Hi Lena, three frame builders have asked us for the same thing: they can't find welders for long seams. I want us to build a welding gantry with a hanging robot arm, about 30 a year. The arm should be ours too, because a bought robot takes the margin. The work is frames up to 8 m long and 1.8 m wide. Their near edge stands 1 m from the line the machine travels on. Seams lie 0.7 to 1.1 m above the floor, and the torch must get at the outer edges tilted 45°. Crane and forklift load from the far side, so that side stays open.

The torch with its bracket weighs up to 6 kg, centred within 80 mm of the middle of the mounting face, with the wire tip 350 mm out. It centres in a 57 mm H7 recess, with four M5 and two 6 mm pins on a 67 mm circle. We need 500 mm/s along the work, 150 mm/s across it, and a path that repeats within 0.5 mm. A job uses about 5 kg of 1.2 mm wire an hour, and I want a full 8-hour shift between wire changes. The halls have 380 V three-phase. The crane passes at 3.6 m, and an aisle starts 1.25 m behind the travel line. People need an emergency stop at the controls, in the aisle and at the near end, and nothing may sag when power goes. The operator also wants a 4 kg grinder hung within reach.

It has to go on one truck: no piece over 6.2 m, 5 t in all. Build cost should stay under €60,000 without the welding source. You know our shop: steel fabrication, a brake that folds 3.2 m, a mill that cuts 2 m at one setting. Castings come from a small foundry.

The designer's answer:

**What the frames ask of the torch**

The hardest seam is the outer edge of a 1.8 m frame at 0.7 m height. With the torch at 45°, the wrist centre sits 0.33 m outside and 0.33 m above it: 3.13 m from the travel line and 1.03 m above the floor. The hand carries 6 kg, centred 200 mm from the last bending joint. These two cases and the open far side settle the layout.

**One leg, so the far side stays open**

A portal on two tracks would be stiffer for its weight, but its second track lies where the forklift drives. I take one travelling column with an overhanging beam and accept the overturning moment.

The arm hangs with its shoulder 1,900 mm above the floor. Its links are 560 mm and 620 mm, the second offset by 200 mm, so it stretches 560 + √(620² + 200²) = 1,211 mm from a shoulder that stands 160 mm out. At the height of the worst seam that reaches 1.0 m sideways. An arm fixed over the middle of the work would need 1.23 m, so it must travel across. About 0.46 m would do with the arm straight. I give it 1,000 mm, so that the elbow stays bent and cross seams up to 0.96 m long can run on one axis. The seams span only 0.4 m in height, which the arm covers, so there is no vertical slide.

**Rails that also hold down**

With carriage and arm fully out, the overhang pulls about 870 kg·m about the front track rail. Column, slide and deck load answer with about 730. Plain wheels would lift at the back, and an empty wire drum makes it worse. Size 45 profile rails with six blocks hold both ways.

The moving part weighs about 2.1 t. At 500 mm/s it brings ½ × 2,140 × 0.5² = 268 J to a buffer rated for 400 J. The end switch must cut the drive first: its 7,000 N peak would add the other 132 J in 19 mm.

Both travels use the same 2 kW motor, gearbox size and 24-tooth module 3 pinion. At 2,000 rpm a 15:1 gearbox gives 500 mm/s along, and 50:1 gives 150 mm/s across. The track drive's 3,000 N accelerates 2.1 t at about 1.4 m/s², before friction.

**Column and beam as folded boxes**

The column is 400 mm square with a 12 mm wall, the beam 300 mm square with 8 mm. A closed box resists the twist when the arm swings sideways; an I-beam would not. About 3,000 N of carriage and arm at full stroke bends the beam 0.3 mm, and the column's lean adds as much at the tip. This sag is steady for a given pose, so a taught path contains it.

Each box is two folded channels, the longer 2,980 mm, which the brake takes. A bought tube would save two long seams, but diaphragms could not be welded inside it.

**Equipment that rides along**

Cabinets on the floor would send every motor lead through a chain 9 m long in travel. Instead, controller, welding source and wire drum stand on a deck round the column, and the torch cleaner on a post beside it. The floor chain then carries only mains, work return, air, gas and the stop circuit. The equipment also counterweights the beam.

At 5 kg an hour a 15 kg spool on the arm lasts three hours; the 100 kg drum lasts twenty. The price is a long wire conduit. A jib on the beam carries a spring balancer for the grinder.

**An arm built round its leads**

Six leads pass through the hollow J1 in a 50 mm bore, which they fill to 54%. Outside, they would wind round the base over J1's ±170°. Harness, welding cable and feeder lead then enter and leave the upper arm on the axes of J2 and J3, where they twist but do not stretch. Clamps hold them on each side of both joints. The wire conduit stands in a free bow beside the arm.

**Torque needed and torque given**

Held level and stretched, J2 carries (19 × 0.28 + 24 × 0.56 + 9 × 0.91 + 9.7 × 1.36) × 9.81 = about 390 N m, from estimated link masses. Its motor and 121:1 reducer give 740 N m. J3 needs (9 × 0.35 + 9.7 × 0.80) × 9.81 = 107 N m and has 167.

J5 needs 6 × 9.81 × 0.2 = 11.8 N m for the torch and about 2.4 for the hand, against 17. That is the tightest joint. J4 sees the same 14 N m plus a little from the one-sided forearm, against 27. J6 needs 6 × 9.81 × 0.08 = 4.7 N m and has 11. J1 stands upright and lifts nothing, so its 700 N m goes into acceleration.

J1 to J3 have hard stops just past their ranges. All eight motors have spring-applied brakes.

**Made thirty times a year**

- **Track:** welded hollow section in two 5,520 mm lengths. Rails and racks lie on beds milled after welding. The beds come in lengths under 2 m, so each is cut at one setting.
- **Arm links:** sand-cast A356. Patterns are cheap enough for 30 a year, die-casting tools are not, and milling the hollow links from solid wastes most of the block. The shape pays with draft, core openings and 3 to 6 mm of stock on the faces.
- **Turret:** cast iron. It hangs close to J1 and loads no lifting joint, so its weight costs little and its stiffness helps.
- **Covers of belt, wrist and hubs:** printed in PA12, since no mould would pay back.
- **Brackets, rail guards and troughs:** laser-cut and folded.
- **Bought:** motors, reducers, guides, racks, energy chains, feeder, cabinets, welding source and cleaner. Four of the eight motors are the same 2 kW type.

**Putting it together and keeping it running**

The track is levelled on jack screws and joined, then gets its rails and racks. Slide, guards, column, deck and beam follow, then the carriage on its blocks. The arm is built from the base outward on the bench and bolted up under the carriage on two pins. Cabinets, welding source and drum go on the deck last. Leads are drawn in before the covers close.

For service, the arm's backup cells come out with their lid, the J5 belt is tensioned by a slotted motor plate, and gauge-pin holes at each arm joint restore its zero.

**Check against the brief**

- 8 m frames: met, 8,880 mm between the end switches.
- 1.8 m width, outer edge at 45°: met for reach, 0.91 m needed of 1.0 m. The near edge, with the arm working beside the column, is to be tested.
- Open far side: met, the floor plates end 0.62 m out and the beam at 2.63 m, inside the frame's far edge at 2.8 m.
- 6 kg torch: met for holding at every joint, on estimated masses; J5 has the least margin, 14.2 of 17 N m without the torch cable's pull. The torch mount has the sizes asked for.
- 500 and 150 mm/s: met by motor speed and ratio.
- 0.5 mm repeatability: to be tested. The track pinion is drawn with 0.06 × 3 = 0.18 mm of backlash; the reducers' lost motion must be added to it before release.
- A shift of wire: met, about 20 hours.
- 380 V three-phase: met, controller and welding source draw 18 + 40 A of the supply's 63 A.
- Crane at 3.6 m: met, 3.21 m at the cross chain. The controller must keep a raised torch below the hook.
- Aisle at 1.25 m: met, 1.08 m at the deck's stop button.
- Emergency stops: met toward the aisle, on the deck's back edge, and at the near end, on a post. The deck's button rides along, up to 8.9 m from someone in the aisle, so the risk assessment must settle where fixed ones are needed. Missed at the controls: the button on the cabinet door has only 170 mm to the column and lies 0.56 m in from the deck's near edge, so it must move toward the main switch. Stopping distance and sag are to be tested; J2's brake must be ordered to hold at least 390 ÷ 121 = 3.2 N m.
- Grinder: met for load, the balancer takes 3 to 5 kg. Reach isn't shown: the hook rests 2.23 m up, and a rope length down to the seams must be specified.
- Truck: met for length, 5.52 m. The mass is estimated at 4.2 t and is to be weighed.
- €60,000: not costed; bought parts and shop hours must be added up before release. Folded boxes, sand castings, printed covers and shared drives serve it.

Three weak spots stay open. J2 and J3 have their full ranges only in some poses, so the controller needs zones that keep the elbow and feeder off beam, base and J1 motor. The wrist is not hollow, so the torch cable runs outside the forearm; its pull must stay within J5's spare 2.8 N m, to be worked out with the chosen torch. The conduit's many bends may raise 2 N of drum drag to about 23 N at the feeder; that is an estimate to be tested, and the feeder's maker must confirm the pull.

design.py (build123d, millimetres) builds the pieces and their assembly, and ends with product, the parts list, where each made piece names the folder of its shop programs. Its other words: bodies: what moves as one, the first standing still; joins: how the copies of a body hold; joints: a tree, each at 0 in the pose drawn; holds_by: the pair that keeps a setting, or hand, or load; stops: copies that meet at the end of a range; couples: gears, screws, belts and cables; cables: drawn only; order: each copy with the way it comes from, and how far; show: about six seconds of the product at work; stands: false if it is held, hung or bolted down; mounted: what a wall, door or bench holds; yearly: how many are made in a year; spec: the ratings, loads, sizes and flows of such a product; drives: what moves each axis; tools: tool points with their payload. Part 1 of 5:

FILE: design.py
"""Cantilever welding gantry: floor track, travelling column, box beam, carriage and a hanging six-axis arm."""

import math
from bisect import bisect
from collections import namedtuple
from functools import cache
from itertools import accumulate

from build123d import *


# ---------------------------------------------------------------- screws (ISO 4762, 4017, 7380, 4026; holes ISO 273)
PITCH = {3: 0.5, 4: 0.7, 5: 0.8, 6: 1, 8: 1.25, 10: 1.5, 12: 1.75, 16: 2, 18: 1, 20: 2.5}
CLEAR = {3: 3.4, 4: 4.5, 5: 5.5, 6: 6.6, 8: 9, 10: 11, 12: 13.5, 16: 17.5, 20: 22}
HEAD = {3: 5.5, 4: 7, 5: 8.5, 6: 10, 8: 13, 10: 16, 12: 18, 16: 24, 20: 30}
SINK = {3: 6.5, 4: 7.5, 5: 9.5, 6: 11, 8: 14, 10: 17, 12: 20, 16: 26}
SOCKET = {3: 2.5, 4: 3, 5: 4, 6: 5, 8: 6, 10: 8, 12: 10, 16: 14}
KEY = {8: (3, 1.4), 14: (5, 2.3), 19: (6, 2.8), 22: (6, 2.8), 25: (4, 1.8), 40: (12, 3.3), 42: (8, 3.3), 72: (8, 3.3)}  # shaft: key width, depth in the hub; DIN 6885 sections, smaller ones on hollow shafts
WASHER = {8: (8.4, 16, 1.6), 10: (10.5, 20, 2), 12: (13, 24, 2.5), 16: (17, 30, 3)}  # ISO 7089
Diamond = namedtuple("Diamond", "size length shank collar collar_t head land waist")  # the second locator beside a pilot or a round dowel; its shank is pressed in, H7/p6
DIAMOND_12, DIAMOND_5 = Diamond(12, 24, 12.025, 15, 2, 11.96, 3, 9), Diamond(5, 16, 5.02, 7, 1, 4.98, 1.2, 3.8)  # they take up 0.08 and 0.04 of the holes' distance, each way
COLLAR_PLAY = (1, 0.2)  # across the collar, and over it
LEAD_IN = 0.5
EDGE_BREAK = 0.4  # on the cut edges of sheet and plate, before they are coated
DRAFT, TALL_DRAFT = 2, 1.1
STOCK, FACED = 3, 2  # milled off castings, and off plate
THIN_BEND, BRACKET_BEND = 2.5, 5

# ---------------------------------------------------------------- track
TRACK_START = -1520  # the near end
SECTION, SECTIONS = 5520, 2
JOINT_Y = TRACK_START + SECTION
BAY, BAYS = 740, 7
STATIONS = [(SECTION - BAY * BAYS) / 2 + BAY * k for k in range(BAYS + 1)]
TRACK_TUBE = (150, 120, 8, 16)  # width, height, wall, corner
TRACK_X, TRACK_Z = 365, 105
TRACK_IN, TRACK_OUT = TRACK_X - TRACK_TUBE[0] / 2, TRACK_X + TRACK_TUBE[0] / 2
TIE_TUBE = (100, 80, 8, 16)
TIE_TOP = TRACK_Z + TIE_TUBE[1] / 2
TRACK_PAD, RAIL_SHOULDER = (60, 15, 20), 12.5  # width, height as milled, height of the bar and its shoulder
PAD_TOP = TRACK_Z + TRACK_TUBE[1] / 2 + TRACK_PAD[1]
FLOOR_PLATE, FLOOR_X = (200, 220, 20), 520
FOOT, FOOT_X = (280, 150, 20), 440
FOOT_TOP = TRACK_Z - TRACK_TUBE[1] / 2
JACK_X, JACK_Y = 535, 45
FISH_PLATE, FISH_HOLES = (180, 70, 10), (25, 70)
GUARD, GUARD_T, GUARD_TOP = (2750, 175, 92), 2, 300  # length, side, top
GUARD_HOLES, GUARD_SCREW_Z = [100 + 850 * k for k in range(4)], 138
HALVES = [5, 5 + SECTION / 2]  # where guards start on a section
FLOOR_TROUGH, FLOOR_TROUGH_X = (2650, 102, 90, 3), 232  # length, width, height, sheet
GLIDE_TUBE = (90, 50, 3, 6)  # it carries the chain's upper run beyond the fixed end
SUPPLY, SUPPLY_X, SUPPLY_Z = (320, 130, 130), 105, 60
SUPPLY_EAR_X, SUPPLY_EAR_T, SUPPLY_HOLES, TRACK_EARTH_X = 70, 5, (100, 2 * STATIONS[0]), -110
END_STOP = (200, 250, 30)
TRACK_BUFFER, BEAM_BUFFER = (100, 80, 12, 25), (50, 40, 10, 16)  # diameter, height, stud, its length
STRIKER, STRIKER_HOLES = (220, 110, 20), [(-95, 0), (95, 0)]  # it meets the buffer's whole face
DOG_L, DOG_W, DOG_H, DOG_X = 120, 25, 60, -140
STOP_BOX, STOP_BOX_EAR, STOP_BOX_HOLES = (68, 53), 4, [(0, -42), (0, 42)]
STOP_POST_AT, STOP_POST_L, POST_STOP_AT, DECK_STOP_AT = (-700, -1900), 1100, 1030, 140  # stop buttons beyond the gantry's sweep and on the deck's edge

Guide = namedtuple("Guide", "width height screw grip pitch holes length block tall square thread")
GUIDE_45 = Guide(45, 38, 12, 21, 210, 15, 3150, (139, 86), 70, 60, (10, 17))  # a screw at every second 105 pitch
GUIDE_35 = Guide(34, 29, 8, 17, 80, 23, 1800, (112, 70), 55, 50, (8, 12))
SHORT_45 = GUIDE_45._replace(holes=7, length=1470)
RAIL_X = 380
RAIL_RUN = (GUIDE_45, GUIDE_45, GUIDE_45, SHORT_45)  # butted; the other side lies the other way round, so no joint meets another or the frame's
RAIL_RUN_START = JOINT_Y - sum(guide.length for guide in RAIL_RUN) / 2
LONG_BED, SHORT_BED = GUIDE_45._replace(holes=9, length=1890), GUIDE_45._replace(holes=8, length=1680)
BED_RUN = (LONG_BED, LONG_BED, SHORT_BED)  # end to end from the frame's joint, in lengths that the machine's table takes

Gear = namedtuple("Gear", "module teeth width bore hub length")
PINION = Gear(3, 24, 28, 40, 60, 39)
PINION_R = PINION.module * PINION.teeth / 2
RACK_PITCH = math.pi * PINION.module
RACK_TEETH, RACK_SIZE, RACK_HOLE_Y, RACK_GRIP = 212, 29, -15, 20
RACK_L = RACK_TEETH * RACK_PITCH
RACK_HOLES, RACK_DOWELS, RACK_DOWEL_IN = [62 + 125 * k for k in range(16)], (35, 1963), 10
RACK_BACK = PINION.module - RACK_SIZE
RACK_X, RACK_START, RACKS = -307, -620, 5
RACK_SPLIT = round((RACK_START - JOINT_Y) % RACK_L)  # the middle rack bridges the frame's joint, where its bed is parted
BACKLASH = 0.06  # of the module

# ---------------------------------------------------------------- slide, column, deck
SLIDE, SLIDE_Y = (860, 1600, 30), 60
BLOCK_TOP = PAD_TOP + GUIDE_45.tall
SLIDE_Z = BLOCK_TOP - FACED
SLIDE_TOP = SLIDE_Z + SLIDE[2]
TRACK_BLOCKS = [(x, SLIDE_Y + y) for x in (-RAIL_X, RAIL_X) for y in (690, 0, -690)]
TRACK_DRIVE = (RACK_X + PINION_R, 620)
TRACK_SWITCHES = [(DOG_X, SLIDE_Y + y) for y in (-775, 775)]
TRACK_RANGE = [-560, 8440]  # from buffer to buffer
DRIVE_PLATE, DRIVE_PLATE_CORNER, DRIVE_HOLES, DRIVE_WINDOW = (230, 120, 20), 10, (190, 80), 150
HOOD_R, HOOD_WALL, HOOD_DEPTH, HOOD_GAP, HOOD_EAR, HOOD_HOLES = 46, 3, 55, 3, 5, [(-60, 0), (60, 0)]  # the pinion guard
HOOD_WASHER, END_WASHER = (6.4, 18, 1.6), (10.5, 48, 4)  # the first is ISO 7093
PUMP_AT, PUMP_HOLES = (-60, 720), [(0, -75), (0, 75)]
SLIDE_EARTH = (-200, 410)

COLUMN, COLUMN_WALL, COLUMN_BEND = 400, 12, 20
COLUMN_FOOT = (660, 700, 28)
FOOT_BOLTS = [(x, y) for x in (-285, 285) for y in (-305, -80, 80, 305)] + [(x, y) for x in (-80, 80) for y in (-305, 305)]
HEAD_PLATE, HEAD_X = (840, 700, 25), 30
HEAD_BOLTS = [(x, y) for x in (-345, -110, 115, 405) for y in (-310, 310)] + [(x, y) for x in (-345, 405) for y in (-215, 215)]
BEAM_Z = 2410
COLUMN_Z = SLIDE_TOP - FACED + COLUMN_FOOT[2]
COLUMN_L = BEAM_Z - 2 * HEAD_PLATE[2] - COLUMN_Z
HAND_HOLE, HAND_HOLE_Z = 100, 290
CABLE_WAY = 110
DIAPHRAGM_T, DIAPHRAGM_GAP = 8, 1  # it stands on the web of one half, and its welds bridge the gap to each leg
GUSSET_T, GUSSET_AT = 12, 155
FOOT_RIB, FOOT_GUSSET, HEAD_GUSSET, FRONT_GUSSET, BEAM_GUSSET = (120, 75), (120, 560), (140, 300), (230, 300), (190, 270)

DECK_TUBE, DECK_T, DECK_Z, DECK_L = (50, 50, 4, 6), 4, 830, 1590
DECK_X, DECK_Y = (-1000, 150), (SLIDE_Y - DECK_L / 2, SLIDE_Y + DECK_L / 2)
DECK_UNDER = DECK_Z - DECK_T - DECK_TUBE[1]
DECK_NOTCH = 250
BEARER_L = DECK_X[1] - DECK_X[0] - 2 * DECK_TUBE[0]
BEARER_Y = [DECK_Y[0] + 25, -430, 430, DECK_Y[1] - 25]
EDGE_NEAR_L, EDGE_FAR_L = -DECK_NOTCH - DECK_Y[0], DECK_Y[1] - DECK_NOTCH
LEGS = list(zip((125, -290, -290, -270), BEARER_Y))
LEG_FOOT, LEG_HOLES = (140, 50, 10), [(-50, 0), (50, 0)]
LEG_TURNS = (0, 90, 90, 0)
LEG_L = DECK_UNDER - SLIDE_TOP - LEG_FOOT[2]
BRACE_RUN = 400
CABINET, CABINET_AT, AXIS_BOX_H, CABINET_HOLES = (550, 700, 725), (-675, -370), 430, (440, 540)
CONTROLLER_SCREWS = [(-48, 670), (-78, 650), (106, 670), (85, 650)]
AXIS_BOX_SCREWS = [(-173, 226), (-135, 226), (74, 240), (116, 240), (-50, 152), (109, 152), (77, 135), (252, 135), (-130, 79), (-169, 44)]
WELDER, WELDER_AT, WELDER_HOLES = (600, 380, 620), (-200, 640), (480, 280)
DRUM, DRUM_AT, DRUM_POST_L = (460, 700), (-750, 560), 300
POST_TUBE, POST_AT, POST_L = (80, 80, 4, 8), (285, -560), 635
POST_FOOT, POST_HOLES = (110, 180, 10), (70, 140)
TABLE, TABLE_T, CLEANER_HOLES = (170, 170, 45), 4, (130, 110)

# ---------------------------------------------------------------- beam, jib, carriage
BEAM, BEAM_WALL, BEAM_BEND = 300, 8, 12
BEAM_START, BEAM_L = -360, 2980
BEAM_MID, BEAM_TOP = BEAM_Z + BEAM / 2, BEAM_Z + BEAM
BEAM_GUSSETS = (-285, 30, 345)
BEAM_DIAPHRAGMS = (-190, 190, 700, 1200, 1700, 2200)
RAIL_PAD, PAD_SHOULDER, RAIL_Z = (50, 12, 15), 8, 2517
RAIL_START = BEAM_START + BEAM_L - GUIDE_35.length
EDGE_BAR, EDGE_BAR_Y = (20, 25), 120
RACK_PAD, RACK_PAD_L, BEAM_RACK_Y, BEAM_RACK_START = (40, *TRACK_PAD[1:]), round(RACK_L), 121, 610
TROUGH, TROUGH_START, TROUGH_Y, TROUGH_HOLES = (2380, 150, 100, 2), 155, -55, [(x, 0) for x in (90, 640, 1190, 2290)]
BEAM_STOPS, BEAM_STOP_Y, BEAM_STOP_L = (760, 2520), -50, 90
BEAM_RANGE = [-810, 190]
JIB, JIB_L, JIB_X, JIB_Z = 40, 1225, 620, 2550  # 40 x 40 profile with slots of 8
JIB_PLATE, JIB_HOLES, JIB_SOCKET_L, JIB_NUTS = (110, 130, 10), (80, 96), 90, (35, 70)
JIB_CAP_T, BALANCER_Y = 4, -1285

CARRIAGE_X = 1950
UPRIGHT_Y = BEAM / 2 + RAIL_PAD[1] + GUIDE_35.tall
UPRIGHT, UPRIGHT_X, UPRIGHT_HOLES = (90, 20), 245, (-25, 25)
CARRIAGE, CARRIAGE_Z = (580, 2 * (UPRIGHT_Y + UPRIGHT[1]), 25), 2340
CARRIAGE_TOP = CARRIAGE_Z + CARRIAGE[2]
SHELF, SHELF_Y = (580, 236, 20), 148
SHELF_Z = BEAM_TOP + RACK_PAD[1] + GUIDE_45.tall
NEAR_UPRIGHT_L, FAR_UPRIGHT_L = 205, SHELF_Z - CARRIAGE_TOP
BEAM_DRIVE = (-80, BEAM_RACK_Y + PINION_R)
BEAM_SWITCHES = [(-250, 55), (250, 55)]

# ---------------------------------------------------------------- energy chains
CHAIN_R, CHAIN_PITCH, CHAIN_H, CHAIN_ROOM, CHAIN_SIDE, CHAIN_BAR = 225, 56, 50, 35, 8, 20  # the bend is 7.5 diameters of the thickest cable
CHAIN_END, CHAIN_END_T, CHAIN_HOLES = 50, 3, (30, 30)
Chain = namedtuple("Chain", "width lower upper")  # outer width, and the lengths of its straight runs
FLOOR_CHAIN, BEAM_CHAIN = Chain(91, 88 * CHAIN_PITCH, 6 * CHAIN_PITCH), Chain(141, 9 * CHAIN_PITCH, 9 * CHAIN_PITCH)
BEAM_CHAIN_X = 1700  # the screws of both ends
BRACKET_W, BRACKET_T, BRACKET_R, BRACKET_FOOT, BRACKET_HOLES = 70, 8, 12, 62, [(-20, 42), (20, 42)]
FLOOR_BRACKET = (TIE_TOP + FLOOR_TROUGH[3] + 2 * CHAIN_R - SLIDE_TOP, 46)  # height, and reach from the web to the middle of the chain's screws
BEAM_BRACKET = (BEAM_TOP + TROUGH[3] + 2 * CHAIN_R - SHELF_Z - SHELF[2], 205)

# ---------------------------------------------------------------- bought drives
Motor = namedtuple("Motor", "frame pilot circle screw flange shaft reach stator brake encoder")
MOTOR_130 = Motor(130, 110, 145, 8, 12, 22, 55, 110, 35, 30)
MOTOR_80 = Motor(80, 70, 90, 6, 8, 19, 40, 85, 32, 23)
MOTOR_60 = Motor(60, 50, 70, 5, 6, 14, 30, 90, 30, 20)
MOTOR_40 = Motor(40, 30, 46, 4, 5, 8, 25, 55, 15, 10)
SHAFT_SHOULDER, SHAFT_THREAD, J4_WASHER = 4, (5, 12), (5.3, 20, 2)  # the shoulder's height over the flange; the end thread of the 14 shaft, and its washer

# The output face is at z = 0, the input side at z = length; the case's flange lies between front and back; the tail's plain end runs in a seal.
Reducer = namedtuple("Reducer", "outer pilot length front back circle screw count output out_circle out_screw out_count shaft bore tail plain", defaults=[0])
CYCLO_J1 = Reducer(250, 215, 80, 47, 67, 233, 10, 8, 176, 140, 12, 6, 72, 60, 33)
CYCLO_J2 = Reducer(222, 190, 70, 23, 44, 206, 8, 12, 160, 128, 10, 8, 40, 22, 8)
CYCLO_J3 = Reducer(145, 124, 60, 18, 36, 135, 6, 8, 105, 78, 8, 6, 32, 19, 8)
CYCLOIDS = (CYCLO_J1, CYCLO_J2, CYCLO_J3)
WAVE_J4 = Reducer(142, 118, 56, 24, 38, 131, 6, 8, 100, 64, 6, 6, 42, 32, 66, 17)
WAVE_J5 = Reducer(80, 62, 38, 12, 20, 71, 4, 6, 54, 42, 4, 6, 25, 19, 26)
WAVE_J6 = WAVE_J5._replace(shaft=20, bore=8, tail=3)
PLANET_D, PLANET_L, PLANET_PILOT, PLANET_CIRCLE, PLANET_SHAFT = 140, 150, 90, 120, 69

J1_WHEEL, J1_PINION = Gear(2, 96, 18, 72, 96, 30), Gear(2, 30, 20, 22, 46, MOTOR_130.reach - SHAFT_SHOULDER)  # the pinion stands on the shaft's shoulder
J4_WHEEL, J4_PINION = Gear(1.25, 60, 12, 42, 66, 26), Gear(1.25, 48, 13, 14, 38, 27)  # an end screw draws the pinion against the shaft's shoulder
END_SCREWED = (PINION, J4_PINION)
J1_GAP = J1_WHEEL.module * (J1_WHEEL.teeth + J1_PINION.teeth) / 2
J4_GAP = J4_WHEEL.module * (J4_WHEEL.teeth + J4_PINION.teeth) / 2
BELT_PITCH, BELT_W, BELT_T, SMALL_PULLEY, LARGE_PULLEY = 3, 9, 1.2, 30, 48  # HTD 3M

# ---------------------------------------------------------------- arm
J1_X = 2055
SHOULDER_OUT, SHOULDER_DOWN, UPPER_ARM, ELBOW_OFFSET, FOREARM, HAND = 160, 440, 560, 200, 620, 120
UPPER_ANGLE, WRIST_ANGLE = 198, 55
J1_RANGE, J2_RANGE, J3_RANGE = [-170, 170], [270 - UPPER_ANGLE - 100, 270 - UPPER_ANGLE + 155], [UPPER_ANGLE - 270 - 190, UPPER_ANGLE - 270 + 85]
OUTPUT_DOWEL = DIAMOND_12.size  # a diamond pin clocks each of J1 to J3 to its reducer; the pilot centres the link and the screws carry the torque
ZERO_HOLE = (4, 9)  # one on each side of every joint: at the joint's zero, gauge pins in the two lie against one straightedge

# Hard stops, 2 to 4 degrees past each range: a screw head in the turret meets a lug on the base, and lugs on the upper arm meet arcs on the J2 and J3 reducers
J1_DOG, J1_LUG = (167, 30), (48, 24)
Stop = namedtuple("Stop", "inner outer thick middle span lug_turn lug_width lug_height lug_room")
J2_STOP, J3_STOP = Stop(96, 118, 20, 105, 76, -12.5, 40, 13, 194), Stop(62.5, 98, 10, 315, 57, 172.5, 30, 17, 150)

# The leads through J1: diameter, and place in the cable tube, toward the turret's x and z
Lead = namedtuple("Lead", "diameter x z")
J1_LEAD, J2_LEAD, HARNESS, WELD_LEAD, FEEDER_LEAD = Lead(13, -12, 12), Lead(13, 14, 9), Lead(20, -10.5, -9), Lead(19, 10, -10), Lead(12, 0, 6)
J3_LEAD_D, J4_LEAD_D, WRIST_LEAD_D = 10, 8, 7  # the harness is these four, for J3 to J6, in one sleeve
CONDUIT, CONDUIT_BEND, CONDUIT_AT, CONDUIT_WAY = Lead(10, 0, 19), 100, (-5, -36), 16  # the wire's conduit, its least bend, and its hole in the connector plate

# From the turret on, harness, welding cable and feeder lead are tied into a loom, which a clamp holds on each side of J2 and J3
LOOM = {HARNESS: (0, 10.5), WELD_LEAD: (0, -10.5), FEEDER_LEAD: (14, 0)}  # from its middle: toward a clamp's seat, and across
LOOM_BEND, LOOP_BEND = 70, 84  # where it lies still, and where a joint twists it
Clamp = namedtuple("Clamp", "width height middle holes leads")
LOOM_CLAMP, CONDUIT_CLAMP = Clamp(68, 40, 25, [(-26, 0), (26, 0)], LOOM), Clamp(36, 52, 42, [(-11, 0), (11, 0)], {CONDUIT: (0, 0)})
CLAMP_L, CLAMP_THREAD = 24, 8
# The brackets hold the loom in the one sector of J2 and of J3 that the upper arm never sweeps
Bracket = namedtuple("Bracket", "x y z turn reach foot")  # its heel on the link, the way that its clamp faces, and from the heel to the clamp and to the foot's screws
TURRET_BRACKET, ELBOW_BRACKET = Bracket(160, -244, 0, 180, 180, 26), Bracket(162, -58, -68, 0, 80, 53)
LOOM_BRACKET_T, LOOM_BRACKET_END, LOOM_BRACKET_TOE, LOOM_BRACKET_HOLES = 4, CLAMP_L / 2, 9, (0, 22)
ARM_CLAMPS, ARM_CLAMP_SEAT, ARM_CLAMP_GRIP = [(229, -55), (351, -55)], -170, 7  # inside the upper arm, between its windows
CONDUIT_CLAMP_AT, CONDUIT_DIP = (-358, 90), 25  # on the heel of the turret's cheek, y and z; the conduit leaves it this far below level

# Base: z runs from the mounting face toward the turret.
BASE_FOOT, BASE_FOOT_T, BASE_BOLTS, BASE_DOWELS = 360, 22, 290, [(160, -100), (160, 100)]
BASE_R, BASE_H, BASE_DECK, BASE_DECK_T, SIDE_BOSS_H = 155, 189, 125, 20, 172
BOX_BACK, BOX_W, BOX_H, BOX_LEAN, BOX_WALL = -375, 210, 165, 14, 9
PANEL, PANEL_HOLES, PANEL_WINDOW = (160, 132, 4), (140, 114), (140, 94)
ARM_PLUG_AT, PLUG_HOLES, PLUG_WINDOW = (0, 23), (130, 32), (112, 36)  # heavy-duty connector, size 24B
WELD_PLUG_AT, FEEDER_PLUG_AT, WELD_PLUG_L, FEEDER_PLUG_L, PLUG_OUTLET = (-35, -25), (25, -25), 135, 80, 23
BOARD, BOARD_CORNER, BOARD_HOLES, SPACER_L = (90, 60, 1.6), 3, (80, 50), 10
CELLS, CELL_RIVETS = [(-13, -11), (-13, 11)], [(2.75, 6), (49.25, -6)]  # the plus pins of two AA holders, and their rivets from there
HATCH, HATCH_X, HATCH_HOLES, HATCH_WINDOW = (132, 96, 4), -252, (116, 80), (100, 68)
BASE_EARTH, HARNESS_CLAMP, CLAMP_DROP = (-302, -30), (-178, 0), 100
CLAMP, CLAMP_SPREAD = 66, 1.2
BASE_FIXTURE, UPPER_FIXTURE = [(164, -60), (164, 60)], [(290, -62), (412, -66)]  # holes that hold the castings on the machine
TUBE_D, TUBE_BORE, SEAL, J4_SEAL = 55, 50, (72, 8), (55, 7)

# From the turret on, z is the direction of J2, J3 and J5, x runs forward and y toward the beam.
TURRET_R, TURRET_FACE, TURRET_DECK, J1_MOTOR_FACE, GEAR_ROOF = 147, BASE_DECK + CYCLO_J1.back, 257, 262, 243
CHEEK_R, CHEEK_W, J2_FACE, J2_MOTOR_FACE = 120, 115, 5, 55
CHEEK_SCOOP, ZERO_PAD_Y = (60, 28, 13, 122, -256), -SHOULDER_DOWN - CHEEK_R - 8
CHEEK_POCKET = (128, 46, 18, 128, -289)  # cored; a wall of 6 stands between it and the J2 reducer face
J2_OUTPUT = J2_FACE - CYCLO_J2.back
J3_FACE, J3_MOTOR_FACE = -46, 0
J3_OUTPUT = J3_FACE - CYCLO_J3.back
UPPER_MID, UPPER_BACK, UPPER_WALL, HUB_FLOOR = -132, -182, 8, 16
UPPER_ROWS = [(x, y0, y1, -179, -86, 4.5, UPPER_MID) for x, y0, y1 in
              ((-99, -99, 99), (15, -104, 97), (140, -120, 52), (280, -130, 16), (410, -131, 24), (545, -104, 80), (645, -85, 85))]
UPPER_ENDS = dict(start=(99, "z"), end=(85, "z"))
UPPER_WINDOWS = [(168, -52, 56), (290, -62, 56), (412, -66, 56), (476, -32, 36)]
Hub = namedtuple("Hub", "x reducer output boss opening rim stop")
SHOULDER_HUB, ELBOW_HUB = Hub(0, CYCLO_J2, J2_OUTPUT, 176, 152, 180, J2_STOP), Hub(UPPER_ARM, CYCLO_J3, J3_OUTPUT, 122, 102, 134, J3_STOP)
NECK_R, NECK_Z = 26, UPPER_BACK - 18
ELBOW_ROWS = [(-86, -86, 86, -47, 72, 5, 0), (15, -84, 98, -47, 72, 5, 0), (80, -38, 120, -54, 70, 4.5, 0),
              (140, 22, 122, -68, 72, 4, 0), (190, 40, 122, -79, 79, 4, 0), (280, 44, 122, -79, 79, 4, 0)]
ELBOW_ENDS = dict(start=(86, "z"), end=(79, "y"), at=Plane((0, 0, 0), x_dir=(0, -1, 0), z_dir=(0, 0, 1)))
ELBOW_WALL, ELBOW_BACK, J4_FACE, GEAR_COVER_T, J4_MOTOR_FLOOR, FEEDER_PAD = 10, 50, 125, 20, 10, -90
GEAR_COVER, GEAR_COVER_Y = (164, 114, 44), 28  # its middle, from the J4 axis
GEAR_COVER_HOLES = [(x, y) for x in (-38, 38) for y in (-50, 50)]
GEAR_COVER_DOWELS, J4_NIPPLE, J4_OUTLET = [(0, -50), (0, 50)], (-3, -33), (-3, 33)
FEEDER_PAD_HOLES = (44, 36)
J3_ZERO_X, ZERO_SPOT = 84, (10, 8)  # a spot face gives the drill of the J3 zero hole a square start
FEEDER_BRACKET, FEEDER_T, FEEDER_Z, FEEDER_LOW = (135, 220, 85), 4, 50, -100
FEEDER_HOLES = [(x, y) for x in (-280, -160) for y in (-45, 15)]
FEEDER_INLET, INLET_COUPLING = (-365, 85), (34, 36)  # the inlet bends to the near side, so that the conduit passes the shoulder when the arm stretches
J4_OUTPUT = J4_FACE + WAVE_J4.back
ROOT_X, ROOT_R, ROOT_WALL = (J4_OUTPUT - 3, 322), 82, 8
BAR_Y, BAR_IN, BAR_MID, BAR_OUT, BAR_END = (-77, 23), 52, 72, 90, 494
BAR_CENTRE = sum(BAR_Y) / 2
J5_MOTOR, J5_PLATE, J5_PLATE_HOLES = (258, -42), (100, 50, 4), (84, 30)
BELT_COVER_X, BELT_COVER_H, WRIST_COVER_H, COVER_WALL = 184, 29, 42, 2.5
BELT_COVER_HOLES = [(x, BAR_CENTRE + y) for x in (194, 420) for y in (-39, 39)]
TONGUE, TONGUE_X, TONGUE_Z = 54, 444, 74
TONGUE_HOLES = [(x, BAR_CENTRE + y) for x in (456, 480) for y in (-15, 15)]
TONGUE_DOWELS = [(x, BAR_CENTRE) for x in (456, 480)]
WRIST_R, J5_FACE = 57, 67
WRIST_COVER_HOLES = [(520, -64), (585, 32), (FOREARM + 48, 0), (FOREARM, -54)]
J5_OUTPUT = J5_FACE - WAVE_J5.back
BELT_Z = 97
J4_SLEEVE, J5_SLEEVE, SLEEVE_PLAY = (24, 28, 150), (14, 16, 77), 0.1  # bonded in; they keep the cables off the fast hollow shafts
WRIST_CLIPS, WRIST_CLIP_H, HARNESS_CLIP, HARNESS_CLIP_H = [(318, -4), (470, 11)], 20, (-243, -40), 40
ROOT_ROOF, ROOT_CLIP = BAR_OUT - 12, (204, 5)  # the clip takes the twist of J4 off the J5 motor's plug
TORCH_GUIDE_HOLES = [(220, 50), (280, 50)]  # the torch's cable runs outside the arm, from the feeder's socket through a guide that comes with it
WRIST_ROWS = [(-50, -50, 50, -43, 45, 4, 0), (8, -49, 49, -43, 45, 3.5, 0), (34, -44, 44, -42, 43, 2.4, 0), (60, -42, 42, -42, 42, 2.1, 0)]
WRIST_FACE, WRIST_BACK, WRIST_BORE, WRIST_CAP, WRIST_CAP_CIRCLE = 53, -45, 58, 74, 65
NOSE_R, NOSE_CENTRE, NOSE_END, J6_FACE, J6_MOTOR_FACE = 49, 80, 104, 77, 50
J6_OUTPUT = J6_FACE + WAVE_J6.back
FLANGE_D, FLANGE_BORE, FLANGE_RECESS, FLANGE_CIRCLE = 75, 57, 4.5, 67  # torch mount: 75 h7, 57 H7, four M5 and two 6 H7


# ---------------------------------------------------------------- features
Seat = namedtuple("Seat", "name kind plane size height cored", defaults=[0])  # a machined face, pocket, fit or ledge: its floor, diameter or (length, width, corner), depth, and cast hole


def up(z, x=0, y=0):
    """A face that looks toward +z."""
    return Plane((x, y, z), x_dir=(1, 0, 0), z_dir=(0, 0, 1))


def down(z, x=0, y=0):
    """A face that looks toward -z."""
    return Plane((x, y, z), x_dir=(1, 0, 0), z_dir=(0, 0, -1))


def front(x, y=0, z=0, way=1):
    """A face that looks toward +x, or -x."""
    return Plane((x, y, z), x_dir=(0, 1, 0), z_dir=(way, 0, 0))


def flank(y, x=0, z=0, way=1):
    """A face that looks toward +y, or -y."""
    return Plane((x, y, z), x_dir=(1, 0, 0), z_dir=(0, way, 0))


def circle_of(diameter, count, start=None):
    """A bolt circle; it straddles +x unless a start angle is given."""
    turns = [math.radians((180 / count if start is None else start) + 360 * k / count) for k in range(count)]
    return [(diameter / 2 * math.cos(a), diameter / 2 * math.sin(a)) for a in turns]


def corners(length, width, at=(0, 0)):
    return [(at[0] + x * length / 2, at[1] + y * width / 2) for x in (-1, 1) for y in (-1, 1)]


def rod(diameter, z0, z1, plane=Plane.XY):
    return Solid.make_cylinder(diameter / 2, z1 - z0, plane.offset(z0))


def brick(x0, x1, y0, y1, z0, z1):
    return Solid.make_box(x1 - x0, y1 - y0, z1 - z0, Plane((x0, y0, z0)))


def turned(profile):
    """A solid of revolution about z, from (radius, z) corners."""
    return Solid.revolve(Face(Wire.make_polygon([(r, 0, z) for r, z in profile])), 360, Axis.Z)


def boss(diameter, root, tip, x=0, y=0):
    """A drafted round along z that has this diameter at its tip."""
    wide = diameter / 2 + abs(tip - root) * math.tan(math.radians(DRAFT))
    return Pos(x, y) * turned([(0, root), (wide, root), (diameter / 2, tip), (0, tip)])


def wedge(x0, x1, y0, y1, mid=0, draft=DRAFT, reach=200):
    """A box whose sides lean in from the parting both ways: what it trims has draft."""
    lean = reach * math.tan(math.radians(draft))
    rims = [[(x0 + e, y0 + e, z), (x1 - e, y0 + e, z), (x1 - e, y1 - e, z), (x0 + e, y1 - e, z)] for e, z in ((lean, mid - reach), (0, mid), (lean, mid + reach))]
    sides = [[a[k - 1], a[k], b[k], b[k - 1]] for a, b in zip(rims, rims[1:]) for k in range(4)]
    return Solid(Shell([Face(Wire.make_polygon(points)) for points in (rims[0], rims[2], *sides)]))


def panel(length, width, corner, x=0, y=0):
    with BuildSketch() as sketch:
        with Locations((x, y)):
            RectangleRounded(length, width, corner)
    return sketch.sketch


def drafted(outline, mid, low, high, round_low=0, round_high=0):
    """An outline drawn out both ways from the parting, with draft and rounded edges."""
    with BuildPart() as part:
        for end in (low, high):
            if end != mid:
                half = Solid.extrude(Pos(0, 0, mid) * outline.face(), (0, 0, end - mid))
                add(half.draft(half.faces().sort_by(Axis.Z)[1:-1], up(mid) if end > mid else down(mid), DRAFT))
        for radius, which in ((round_low, 0), (round_high, -1)):
            if radius:
                fillet(part.faces().sort_by(Axis.Z)[which].edges(), radius)
    return part.part


def tangent(point, centre, radius, side):
    """Where a line from the point touches the circle."""
    dx, dy = point[0] - centre[0], point[1] - centre[1]
    turn = math.atan2(dy, dx) + side * math.acos(radius / math.hypot(dx, dy))
    return centre[0] + radius * math.cos(turn), centre[1] + radius * math.sin(turn)


def remove(*shapes):
    add(list(shapes), mode=Mode.SUBTRACT)


def drill(plane, spots, diameter, depth):
    remove(*[plane * Pos(x, y) * rod(diameter, -depth, 0) for x, y in spots])


def counterbore(plane, spots, screw, grip, sunk):
    """Clearance holes under the plane that the heads bear on, and room for the heads above it."""
    drill(plane.offset(sunk), spots, SINK[screw], sunk)
    drill(plane, spots, CLEAR[screw], grip)


def blind(plane, spots, diameter, depth, core, run_out):
    point = core / 2 * math.tan(math.radians(31))
    hole = turned([(0, 0.2), (diameter / 2, 0.2), (diameter / 2, -depth), (core / 2, -depth), (core / 2, -depth - run_out), (0, -depth - run_out - point)])
    remove(*[plane * Pos(x, y) * hole for x, y in spots])


def tap(plane, spots, screw, depth):
    """Blind threads, drilled three pitches deeper."""
    blind(plane, spots, screw, depth, round(screw - PITCH[screw], 1), 3 * PITCH[screw])


def ream(plane, spots, diameter, depth):
    """Blind dowel holes, H7."""
    blind(plane, spots, diameter, depth, diameter - 0.2, 0.6)


def collar_room(plane, pin):
    """The counterbore that shuts in a diamond pin's collar."""
    drill(plane, [(0, 0)], pin.collar + COLLAR_PLAY[0], pin.collar_t + COLLAR_PLAY[1])


def zero_holes(*planes):
    for plane in planes:
        ream(plane, [(0, 0)], *ZERO_HOLE)


def ledge(name, plane, toward, length, width, depth):
    """A strip that is milled from end to end: its shoulder passes through the plane's origin, and it lies toward (x, y) from there."""
    return Seat(name, "ledge", Plane(plane.origin, x_dir=Vector(*toward).cross(plane.z_dir), z_dir=plane.z_dir), (length, width), depth)


def machine(seats):
    for seat in seats:
        if seat.kind == "fit":
            r, h = seat.size / 2, seat.height
            remove(seat.plane * turned([(0, 0), (r, 0), (r, h - LEAD_IN), (r + LEAD_IN, h), (0, h)]))
        elif seat.kind == "ledge":
            remove(seat.plane * brick(-seat.size[0] / 2, seat.size[0] / 2, 0, seat.size[1], 0, seat.height))
        elif isinstance(seat.size, tuple):
            extrude(seat.plane * panel(*seat.size), seat.height, mode=Mode.SUBTRACT)
        else:
            remove(rod(seat.size, 0, seat.height, seat.plane))


def plate(length, width, thickness, corner=5, x=0, y=0):
    extrude(panel(length, width, corner, x, y), thickness)


def tube(size, length):
    """A hollow section along z."""
    width, height, wall, corner = size
    extrude(panel(width, height, corner) - panel(width - 2 * wall, height - 2 * wall, corner - wall), length)


def folded(length, width, leg, thickness, radius, both=True):
    """Sheet along x with its web on z = 0: a channel about y = 0, or an angle from y = 0 with its leg at y = width."""
    span = width if both else 2 * width
    with BuildSketch(Plane.YZ) as sketch:
        with Locations((0, leg)):
            RectangleRounded(span, 2 * leg, radius + thickness)
            RectangleRounded(span - 2 * thickness, 2 * (leg - thickness), radius, mode=Mode.SUBTRACT)
        Rectangle(width, leg, align=(Align.CENTER if both else Align.MIN, Align.MIN), mode=Mode.INTERSECT)
    extrude(sketch.sketch, length)


def key(shaft, z0, z1):
    width, depth = KEY[shaft]
    add(brick(shaft / 2 - 2, shaft / 2 + depth - 0.2, -width / 2, width / 2, z0, z1))


def keyway(shaft, z0, z1):
    width, depth = KEY[shaft]
    remove(brick(0, shaft / 2 + depth, -width / 2, width / 2, z0, z1))


def involute(gear):
    """The outline of a 20 degree spur gear with a tooth on +x."""
    pitch, pressure = gear.module * gear.teeth / 2, math.radians(20)
    base, root, tip = pitch * math.cos(pressure), pitch - 1.25 * gear.module, pitch + gear.module

    def point(radius, tooth, side):
        roll = math.acos(min(base / radius, 1))
        half = (math.pi / 2 - BACKLASH) / gear.teeth + math.tan(pressure) - pressure - math.tan(roll) + roll
        turn = 2 * math.pi * tooth / gear.teeth + side * half
        return Vector(radius * math.cos(turn), radius * math.sin(turn))

    radii, edges = [root + (tip - root) * k / 5 for k in range(6)], []
    for k in range(gear.teeth):
        edges += [Edge.make_spline([point(r, k, -1) for r in radii]), Edge.make_three_point_arc(point(tip, k, -1), point(tip, k, 0), point(tip, k, 1)),
                  Edge.make_spline([point(r, k, 1) for r in radii[::-1]]), Edge.make_line(point(root, k, 1), point(root, k + 1, -1))]
    return Face(Wire(edges))


# ---------------------------------------------------------------- lofted bodies
def section(x, y0, y1, z0, z1, n, mid, slope, side):
    """The outline across X at x: y0 to y1 wide at height mid, z0 to z1 high. n: 2 an ellipse, 3 full, 6 nearly square; (above, below) if they differ. Both halves lean in from mid by slope, the draft."""
    y, half, edges = (y0 + y1) / 2, (y1 - y0) / 2, []
    for high, power in zip((z1 - mid, z0 - mid), n if isinstance(n, tuple) else (n, n)):
        if abs(high) < 1e-6:
            edges.append(Edge.make_line((x, y1, mid), (x, y0, mid)))
            continue
        lean = min(slope * abs(high), 0.6 * half)
        turns = [k * math.pi / 400 for k in range(401)]
        rise = [abs(math.sin(t)) ** (2 / power) if 0 < k < 400 else 0 for k, t in enumerate(turns)]
        fine = [Vector(x, y + (half - lean * r) * math.copysign(abs(math.cos(t)) ** (2 / power), math.cos(t)), mid + high * r) for t, r in zip(turns, rise)]
        run = [0, *accumulate((b - a).length for a, b in zip(fine, fine[1:]))]
        spots = [(bisect(run, s := run[-1] * k / 12) - 1, s) for k in range(1, 12)]
        points = [fine[0], *(fine[i] + (fine[i + 1] - fine[i]) * ((s - run[i]) / (run[i + 1] - run[i])) for i, s in spots), fine[-1]]
        ways = [Vector(0, -lean, way * high).normalized() * (run[-1] / 12) for way in (1, -1)]
        edges.append(Edge.make_spline(points, ways, parameters=list(range(13)), scale=False))
    return Wire([edges[side < 0], Edge.make_line((x, y0, mid), (x, y1, mid))] if side else edges)


def rounded(s, depth, how):
    """Rows that close the end s over depth: a "dome", a barrel about "y" or "z" (which narrows at its tip, for draft), or "flat" with an edge of that radius."""
    x, y0, y1, z0, z1, n, mid = s
    y, out = (y0 + y1) / 2, []
    for f in (0.12, 0.2, 0.3, 0.4, 0.5, 0.6, 0.7, 0.8, 0.87, 0.93, 0.97, 0.99, 1):
        fy, fz = {"dome": (f, f), "y": (1, f), "z": (f, 1 - (1 - f) ** 4 * 1.3), "flat": (1, 1)}[how]
        edge = abs(depth) * (1 - f) * (how == "flat")
        out.append((x + depth * (1 - math.sqrt(1 - f * f)), y + (y0 - y) * fy + edge, y + (y1 - y) * fy - edge, mid + (z0 - mid) * fz + edge, mid + (z1 - mid) * fz - edge, n, mid))
    return out


def even(rows):
    """Rows at even steps, on curves that pass through the given ones and never overshoot them: a loft through uneven sections bulges."""
    flat = [(*r[:5], *(r[5] if isinstance(r[5], tuple) else (r[5], r[5])), r[6]) for r in rows]
    steps = [math.hypot(b[0] - a[0], max(abs(v - u) for u, v in zip(a[1:5], b[1:5]))) for a, b in zip(flat, flat[1:])]
    rates = [[(v - u) / h for u, v in zip(a, b)] for a, b, h in zip(flat, flat[1:], steps)]
    slopes = [rates[0], *([2 * p * q / (p + q) if p * q > 0 else 0 for p, q in zip(a, b)] for a, b in zip(rates, rates[1:])), rates[-1]]
    out, count = [], min(max(round(sum(steps) / 15), 20), 40)
    for i in range(count):
        s, k = i * sum(steps) / (count - 1), 0
        while k < len(steps) - 1 and s > steps[k]:
            s, k = s - steps[k], k + 1
        t, h = s / steps[k], steps[k]
        r = [(1 + 2 * t) * (1 - t) ** 2 * a + t * (1 - t) ** 2 * h * p + t * t * (3 - 2 * t) * b + t * t * (t - 1) * h * q for a, b, p, q in zip(flat[k], flat[k + 1], slopes[k], slopes[k + 1])]
        out.append((*r[:5], (r[5], r[6]), r[7]))
    return out


def laid(rows, wall, start, end, past):
    rows = [(*r[:5], r[5] if len(r) > 5 else 2.5, r[6] if len(r) > 6 else (r[3] + r[4]) / 2) for r in rows]
    if wall:
        slope = lambda k, i: (rows[min(k + 1, len(rows) - 1)][i] - rows[max(k - 1, 0)][i]) / (rows[min(k + 1, len(rows) - 1)][0] - rows[max(k - 1, 0)][0])
        rows = [(r[0], *(r[i] + wall * math.hypot(1, slope(k, i)) * (1 if i % 2 else -1) for i in range(1, 5)), *r[5:]) for k, r in enumerate(rows)]
    for way, how in ((1, start), (-1, end)):
        first, rest = (rows[0], rows[1:]) if way > 0 else (rows[-1], rows[-2::-1])
        first = (first[0] + way * (wall if how else -past * bool(wall)), *first[1:])
        rows = ((rounded(first, way * max(how[0] - wall, 1), how[1]) if how else [first]) + rest)[::way]
    return even(rows)


def body(rows, wall=0.0, start=None, end=None, side=0, past=1.0, draft=1.5, at=Plane.XY):
    """A smooth solid along X through rows (x, y0, y1, z0, z1, n, mid); n and mid may be left off; mid = z0 (a flat bottom) is for solid bodies with square or dome ends only.
    start, end: (depth, "dome", "y", "z" or "flat") closes that end inside the first or last x, round or with an edge radius, and the next row lies further in than depth; None cuts it square and leaves it open.
    With wall: the room inside, which runs past an open end. side: 1 or -1 gives only what lies above or below mid; a room then reaches 1 past it, so that a half shell is the one less the other. at: where X, Y and Z lie."""
    rows = [(*r[:6], r[6] - side * bool(wall)) for r in laid(rows, wall, start, end, past)]
    near = [(rows[max(k - 1, 0)], rows[min(k + 1, len(rows) - 1)]) for k in range(len(rows))]
    steep = [min(math.hypot(1, max(abs(b[1] - a[1]), abs(b[2] - a[2])) / (b[0] - a[0])), 4) for a, b in near]
    return Solid.make_loft([at * section(*r, math.tan(math.radians(draft)) * s, side) for r, s in zip(rows, steep)])


# ---------------------------------------------------------------- track
def make_floor_plate():
    with BuildPart() as part:
        plate(*FLOOR_PLATE, 10)
        drill(up(FLOOR_PLATE[2]), [(JACK_X - FLOOR_X, JACK_Y)], 16, FLOOR_PLATE[2])
        drill(up(FLOOR_PLATE[2]), [(76, -86), (76, 86)], CLEAR[12], FLOOR_PLATE[2])  # for two M12 floor anchors, which belong to the site
    return part.part


def make_foot():
    with BuildPart() as part:
        plate(*FOOT, 10)
        drill(up(FOOT[2]), [(JACK_X - FOOT_X, -JACK_Y)], 16, FOOT[2])
        drill(up(FOOT[2]), [(JACK_X - FOOT_X, JACK_Y)], CLEAR[16], FOOT[2])
    return part.part


def make_gusset(size):
    """Its corner is sniped to clear the weld."""
    (width, height), toe, snipe = size, 14, 14
    with BuildPart() as part:
        with BuildSketch():
            Polygon((snipe, 0), (width, 0), (width, toe), (toe, height), (0, height), (0, snipe), align=None)
        extrude(amount=GUSSET_T)
    return part.part


def make_track_beam():
    """Along z, its outer side toward +x; both ends are alike."""
    half, wall = TRACK_TUBE[0] / 2, TRACK_TUBE[2]
    with BuildPart() as part:
        tube(TRACK_TUBE, SECTION)
        drill(front(half), [(GUARD_SCREW_Z - TRACK_Z, start + z) for start in HALVES for z in GUARD_HOLES], 6, wall)
        drill(front(wall - half), [(0, z) for hole in FISH_HOLES for z in (hole, SECTION - hole)], 8, wall)
    return part.part


def rail_seat(size, guide):
    return ledge("rail seat", up(size[1], guide.length / 2, -guide.width / 2), (0, 1), guide.length, guide.width + 14, size[2] - size[1])


def rack_seat(start, end):
    return ledge("rack seat", up(RACK_PAD[1], (start + end) / 2, RACK_BACK), (0, 1), end - start, 6 - RACK_BACK, RACK_PAD[2] - RACK_PAD[1])


def make_rail_bed(size, guide, shoulder):
    """Along x, under the rail's middle. All beds of a frame are milled after welding, parallel within 0.03, and the rail bears against the shoulder."""
    (width, height, bar), back = size, guide.width / 2 + shoulder
    with BuildPart() as part:
        add(brick(0, guide.length, -back, width - back, 0, bar))
        machine([rail_seat(size, guide)])
        drill(up(height), [(x, 0) for x in rail_holes(guide)], guide.screw, height)
    return part.part


RACK_BED, FAR_RACK_BED, NEAR_RACK_BED = (0, RACK_PAD_L), (0, RACK_SPLIT), (RACK_SPLIT + 1, RACK_PAD_L)


def make_rack_bed(start, end):
    """For this stretch of a rack, milled with the rails' beds. Its edge y = 0 lies under the pitch line, and its shoulder takes the pinion's push."""
    width, height, bar = RACK_PAD
    with BuildPart() as part:
        add(brick(start, end, -width, 0, 0, bar))
        machine([rack_seat(start, end)])
        drill(up(height), [(x, RACK_HOLE_Y) for x in (*RACK_HOLES, *RACK_DOWELS) if start < x < end], 8, height)  # M8, and 8 H7 for the dowels
    return part.part


def make_middle_tie():
    """The ties beside the frame's joint carry the supply box, the chain's fixed end and an earth stud."""
    top, wall = TIE_TUBE[1] / 2, TIE_TUBE[2]
    with BuildPart() as part:
        add(make_tube_length(TIE_TUBE, 2 * TRACK_IN))
        drill(flank(top, 0, TRACK_IN + FLOOR_TROUGH_X), corners(*CHAIN_HOLES), 6, wall)
        drill(flank(top, 0, TRACK_IN + SUPPLY_EAR_X), [(0, side * SUPPLY_HOLES[0] / 2) for side in (-1, 1)], 6, wall)
        drill(flank(top, 0, TRACK_IN + TRACK_EARTH_X), [(0, 0)], 6, wall)
    return part.part


def make_fish_plate():
    with BuildPart() as part:
        plate(*FISH_PLATE)
        drill(up(FISH_PLATE[2]), [(side * x, 0) for x in FISH_HOLES for side in (-1, 1)], CLEAR[8], FISH_PLATE[2])
    return part.part


END_STOP_Z = TRACK_Z - 30 + END_STOP[1] / 2


def make_end_stop():
    with BuildPart() as part:
        plate(*END_STOP, 15)
        drill(up(END_STOP[2]), [(0, SLIDE_Z + SLIDE[2] / 2 - END_STOP_Z)], TRACK_BUFFER[2], END_STOP[2])
    return part.part


def make_switch_dog():
    with BuildPart() as part:
        add(brick(0, DOG_L, -DOG_W / 2, DOG_W / 2, 0, DOG_H))
    return part.part


def make_tube_length(size, length, stop_at=None):
    with BuildPart() as part:
        tube(size, length)
        drill(front(size[0] / 2, 0, length / 2), [(0, 0)], 4.5, size[2])  # vent
        if stop_at:
            drill(flank(size[1] / 2, 0, stop_at), STOP_BOX_HOLES, 5, size[2])
    return part.part


def make_supply_box():
    """It hangs between the middle ties; z = 0 is their top."""
    with BuildPart() as part:
        extrude(up(SUPPLY_Z - TIE_TOP) * panel(*SUPPLY[:2], 4, SUPPLY_X), SUPPLY[2])
        plate(SUPPLY_HOLES[0] + 40, SUPPLY_HOLES[1] + 40, SUPPLY_EAR_T, 8, SUPPLY_EAR_X)
        drill(up(SUPPLY_EAR_T, SUPPLY_EAR_X), corners(*SUPPLY_HOLES), CLEAR[6], SUPPLY_EAR_T)
    return part.part


def make_stop_box():
    with BuildPart() as part:
        plate(STOP_BOX[0], *STOP_BOX, 6)
        plate(24, 100, STOP_BOX_EAR)
        drill(up(STOP_BOX_EAR), STOP_BOX_HOLES, CLEAR[5], STOP_BOX_EAR)
    return part.part

def make_guard():
    with BuildPart() as part:
        folded(*GUARD, GUARD_T, THIN_BEND, both=False)
        drill(up(GUARD_T), [(x, GUARD_SCREW_Z - GUARD_TOP + GUARD[1]) for x in GUARD_HOLES], CLEAR[6], GUARD_T)
    return part.part


FLOOR_TROUGH_HOLES = corners(*CHAIN_HOLES, (FLOOR_TROUGH[0] - TIE_TUBE[0] / 2, 0))  # for the chain's end; in the other troughs they drain
BEAM_TROUGH_HOLES = TROUGH_HOLES + corners(*CHAIN_HOLES, (BEAM_CHAIN_X - TROUGH_START, 0))


def make_trough(size, holes):
    with BuildPart() as part:
        folded(*size, THIN_BEND)
        drill(up(size[3]), holes, CLEAR[6], size[3])
    return part.part


def chain_ends(chain):
    """The undersides of the fixed and the moving end plate, which are also the strain reliefs."""
    return up(0, -chain.lower - CHAIN_END / 2), up(2 * CHAIN_R, -chain.upper - CHAIN_END / 2)


def make_chain(chain, moving):
    """It lies on z = 0, and both runs leave the bend toward -x."""
    middle, step = CHAIN_R + CHAIN_H / 2, 180 / round(math.pi * CHAIN_R / CHAIN_PITCH)
    links = [Pos(-x, 0, middle + z) for run, z in ((chain.lower, -CHAIN_R), (chain.upper, CHAIN_R)) for x in range(0, run, CHAIN_PITCH)]
    links += [Pos(0, 0, middle) * Rot(0, step * k, 0) * Pos(0, 0, CHAIN_R) for k in range(1, round(180 / step))]
    inside, gap = chain.width / 2 - CHAIN_SIDE, (CHAIN_PITCH - CHAIN_BAR) / 2
    with BuildPart() as part:
        for height, half, mode in ((CHAIN_H, chain.width / 2, Mode.ADD), (CHAIN_ROOM, inside, Mode.SUBTRACT)):
            with BuildSketch(flank(0, 0, middle, way=-1)):
                Circle(CHAIN_R + height / 2)
                Circle(CHAIN_R - height / 2, mode=Mode.SUBTRACT)
                split(bisect_by=Plane.YZ)
                for run, z in ((chain.lower, -CHAIN_R), (chain.upper, CHAIN_R)):
                    with Locations((-run / 2, z)):
                        Rectangle(run, height)
            extrude(amount=half, both=True, mode=mode)
        remove(*[link * brick(-gap, gap, -inside, inside, -CHAIN_ROOM, CHAIN_ROOM) for link in links])
        for end in chain_ends(chain):
            add(end * brick(-CHAIN_END / 2, CHAIN_END / 2, -chain.width / 2, chain.width / 2, 0, CHAIN_END_T))
            drill(end.offset(CHAIN_END_T), corners(*CHAIN_HOLES), CLEAR[6], CHAIN_END_T)
        split(bisect_by=up(CHAIN_H + 0.5) if moving else down(CHAIN_H))
    return part.part


def make_chain_bracket(height, reach):
    """A Z with its web on y = 0: the foot points toward +y, and the chain's moving end lies on the top."""
    low, high = BRACKET_T / 2, height - BRACKET_T / 2
    with BuildPart() as part:
        with BuildSketch(Plane.YZ):
            with BuildLine():
                FilletPolyline((BRACKET_FOOT, low), (0, low), (0, high), (-reach - CHAIN_END / 2, high), radius=BRACKET_R + BRACKET_T / 2)
            trace(line_width=BRACKET_T)
        extrude(amount=BRACKET_W / 2, both=True)
        drill(up(BRACKET_T), BRACKET_HOLES, CLEAR[8], BRACKET_T)
        drill(up(height, 0, -reach), corners(*CHAIN_HOLES), 6, BRACKET_T)
    return part.part


# ---------------------------------------------------------------- slide and column
def moved(spots, at, turn=0):
    return [tuple(Vector(*at) + Vector(*spot).rotate(Axis.Z, turn))[:2] for spot in spots]


SLIDE_SEATS = [
    ledge("seat of the front blocks", down(FACED, RAIL_X - GUIDE_45.block[1] / 2, SLIDE_Y), (1, 0), SLIDE[1], 95, FACED),
    ledge("seat of the rear blocks and the drive", down(FACED, TRACK_DRIVE[0] + DRIVE_WINDOW / 2 + 5, SLIDE_Y), (-1, 0), SLIDE[1], 240, FACED),
    ledge("seat of the column", up(SLIDE[2] - FACED, 0, -COLUMN_FOOT[1] / 2 - 3), (0, 1), SLIDE[0], COLUMN_FOOT[1] + 6, FACED),
]
STRIKER_PLANES = [flank(SLIDE_Y + way * SLIDE[1] / 2, 0, SLIDE[2] / 2, way) for way in (-1, 1)]
FLOOR_BEND_Y = JOINT_Y - STATIONS[0] - CHAIN_END / 2 - FLOOR_CHAIN.lower
FLOOR_BRACKET_AT = (FLOOR_TROUGH_X, FLOOR_BEND_Y + FLOOR_CHAIN.upper + CHAIN_END / 2 + FLOOR_BRACKET[1])


def make_slide():
    top, thick = up(SLIDE[2]), SLIDE[2]
    with BuildPart() as part:
        plate(*SLIDE, 20, 0, SLIDE_Y)
        extrude(panel(DRIVE_WINDOW, DRIVE_WINDOW, 15, *TRACK_DRIVE), thick, mode=Mode.SUBTRACT)
        machine(SLIDE_SEATS)
        drill(top, [spot for at in TRACK_BLOCKS for spot in corners(GUIDE_45.square, GUIDE_45.square, at)], CLEAR[GUIDE_45.thread[0]], thick)
        drill(top, moved(corners(*DRIVE_HOLES), TRACK_DRIVE, 90), CLEAR[12], thick)
        drill(top, FOOT_BOLTS, 20, thick)
        drill(top, TRACK_SWITCHES, 18, thick)
        drill(top, [SLIDE_EARTH], 6, thick)
        drill(top, [spot for at, turn in zip(LEGS, LEG_TURNS) for spot in moved(LEG_HOLES, at, turn)] + corners(*POST_HOLES, POST_AT), 10, thick)
        drill(top, moved(PUMP_HOLES, PUMP_AT) + moved(BRACKET_HOLES, FLOOR_BRACKET_AT), 8, thick)
        for end in STRIKER_PLANES:
            tap(end, STRIKER_HOLES, 10, 24)
    return part.part


def make_striker():
    with BuildPart() as part:
        plate(*STRIKER, 10)
        drill(up(STRIKER[2]), STRIKER_HOLES, CLEAR[10], STRIKER[2])
    return part.part


DRIVE_PLATE_SEATS = [Seat("pilot of the gearbox", "fit", down(DRIVE_PLATE[2] + 0.5), PLANET_PILOT, DRIVE_PLATE[2] + 0.5)]


def make_drive_plate():
    """It shifts in the play of its four screws, to set the pinion's backlash."""
    with BuildPart() as part:
        plate(*DRIVE_PLATE, DRIVE_PLATE_CORNER)
        machine(DRIVE_PLATE_SEATS)
        counterbore(down(10), circle_of(PLANET_CIRCLE, 4), 10, DRIVE_PLATE[2] - 10, 10)
        drill(down(0), corners(*DRIVE_HOLES), 12, DRIVE_PLATE[2])
        tap(down(0), HOOD_HOLES, 6, 13)
    return part.part


def make_pinion_guard():
    """It hangs under the drive plate, ends just short of the rack's teeth on -y, and slides off the other way."""
    mouth = PINION_R - PINION.module - HOOD_GAP
    with BuildPart() as part:
        extrude(panel(2 * HOOD_HOLES[1][0] + 20, 24, 8), -HOOD_EAR)
        for radius, depth, mode in ((HOOD_R, HOOD_DEPTH, Mode.ADD), (HOOD_R - HOOD_WALL, HOOD_DEPTH - HOOD_WALL, Mode.SUBTRACT), (END_WASHER[1] / 2 + 3, HOOD_DEPTH, Mode.SUBTRACT)):
            with BuildSketch():
                Circle(radius)
                Rectangle(2 * radius, HOOD_R, align=(Align.CENTER, Align.MAX))
            extrude(amount=-depth, mode=mode)
        split(bisect_by=flank(-mouth))
        drill(up(0), HOOD_HOLES, CLEAR[6], HOOD_EAR)
        remove(Rot(0, 0, 35) * rod(5, 0, HOOD_R + 1, flank(0, 0, -34)))  # for the oil line
    return part.part


def make_grommet(hole, wall):
    bore, groove, lip = hole / 2 - 3, hole / 2, hole / 2 + 1.5
    with BuildPart() as part:
        add(turned([(bore, 3), (lip + 2, 3), (lip + 2, 0), (groove, 0), (groove, -wall), (lip, -wall), (groove - 1, -wall - 4), (bore, -wall - 4)]))
    return part.part


def make_oil_pump():
    with BuildPart() as part:
        plate(110, 180, 6)
        extrude(panel(104, 116, 16), 130)
        extrude(up(130) * panel(112, 124, 10), 70)
        add(rod(40, 200, 212, up(0, 20, 25)))
        drill(up(6), PUMP_HOLES, CLEAR[8], 6)
    return part.part


def make_column_half():
    with BuildPart() as part:
        folded(COLUMN_L, COLUMN, COLUMN / 2, COLUMN_WALL, COLUMN_BEND)
        drill(up(COLUMN_WALL), [(HAND_HOLE_Z, 0)], HAND_HOLE, COLUMN_WALL)
    return part.part


def make_diaphragm(width):
    """For a box that is this wide inside."""
    with BuildPart() as part:
        with BuildSketch() as sketch:
            Rectangle(width - 2 * DIAPHRAGM_GAP, width - 2 * DIAPHRAGM_GAP)
            chamfer(sketch.vertices(), 28)
            Circle(width / 4, mode=Mode.SUBTRACT)
        extrude(amount=DIAPHRAGM_T)
    return part.part


def make_column_foot():
    """Its underside is milled after welding, square to the column."""
    with BuildPart() as part:
        plate(*COLUMN_FOOT, 15)
        drill(up(COLUMN_FOOT[2]), FOOT_BOLTS, CLEAR[20], COLUMN_FOOT[2])
    return part.part


HEAD_DOWELS = [(-230, -310), (260, 310)]


def make_head_plate(hole):
    """The faces at which column and beam meet are milled after welding."""
    with BuildPart() as part:
        plate(*HEAD_PLATE, 15, HEAD_X)
        drill(up(HEAD_PLATE[2]), [(0, 0)], CABLE_WAY + 40, HEAD_PLATE[2])
        drill(up(HEAD_PLATE[2]), HEAD_BOLTS, hole, HEAD_PLATE[2])
        drill(up(HEAD_PLATE[2]), HEAD_DOWELS, 12, HEAD_PLATE[2])
    return part.part


def make_beam_flange():
    with BuildPart() as part:
        add(make_head_plate(CLEAR[20]))
        collar_room(down(0, *HEAD_DOWELS[-1]), DIAMOND_12)
    return part.part


# ---------------------------------------------------------------- deck and what rides on it
def make_leg_foot():
    with BuildPart() as part:
        plate(*LEG_FOOT)
        drill(up(LEG_FOOT[2]), LEG_HOLES, CLEAR[10], LEG_FOOT[2])
    return part.part


BRACE_L = BRACE_RUN * math.sqrt(2)


def make_brace():
    """Along z, mitred at both ends."""
    with BuildPart() as part:
        add(Pos(0, 0, -50) * make_tube_length(DECK_TUBE, BRACE_L + 100))
        split(bisect_by=Plane((0, 0, 0), z_dir=(1, 0, 1)))
        split(bisect_by=Plane((0, 0, BRACE_L), z_dir=(1, 0, -1)))
    return part.part


DECK_CABLE_HOLES, DECK_CABLE_WAY = [(-700, 120), (-400, 330)], 130


def make_deck_plate():
    with BuildPart() as part:
        plate(DECK_X[1] - DECK_X[0], DECK_L, DECK_T, 6, sum(DECK_X) / 2, SLIDE_Y)
        extrude(panel(2 * DECK_NOTCH, 2 * DECK_NOTCH, 20), DECK_T, mode=Mode.SUBTRACT)
        drill(up(DECK_T), corners(*CABINET_HOLES, CABINET_AT) + corners(*WELDER_HOLES, WELDER_AT), CLEAR[10], DECK_T)
        drill(up(DECK_T), DECK_CABLE_HOLES, DECK_CABLE_WAY, DECK_T)
    return part.part


def make_post_foot():
    with BuildPart() as part:
        plate(*POST_FOOT)
        drill(up(POST_FOOT[2]), corners(*POST_HOLES), CLEAR[10], POST_FOOT[2])
    return part.part


def make_cleaner_table():
    with BuildPart() as part:
        folded(*TABLE, TABLE_T, BRACKET_BEND)
        drill(up(TABLE_T), corners(*CLEANER_HOLES, (TABLE[0] / 2, 0)), CLEAR[6], TABLE_T)
    return part.part


def screw_heads(plane, spots):
    add([plane * Pos(x, y) * turned([(0, 0), (5.5, 0), (5.5, 1), (3, 3), (0, 3)]) for x, y in spots])
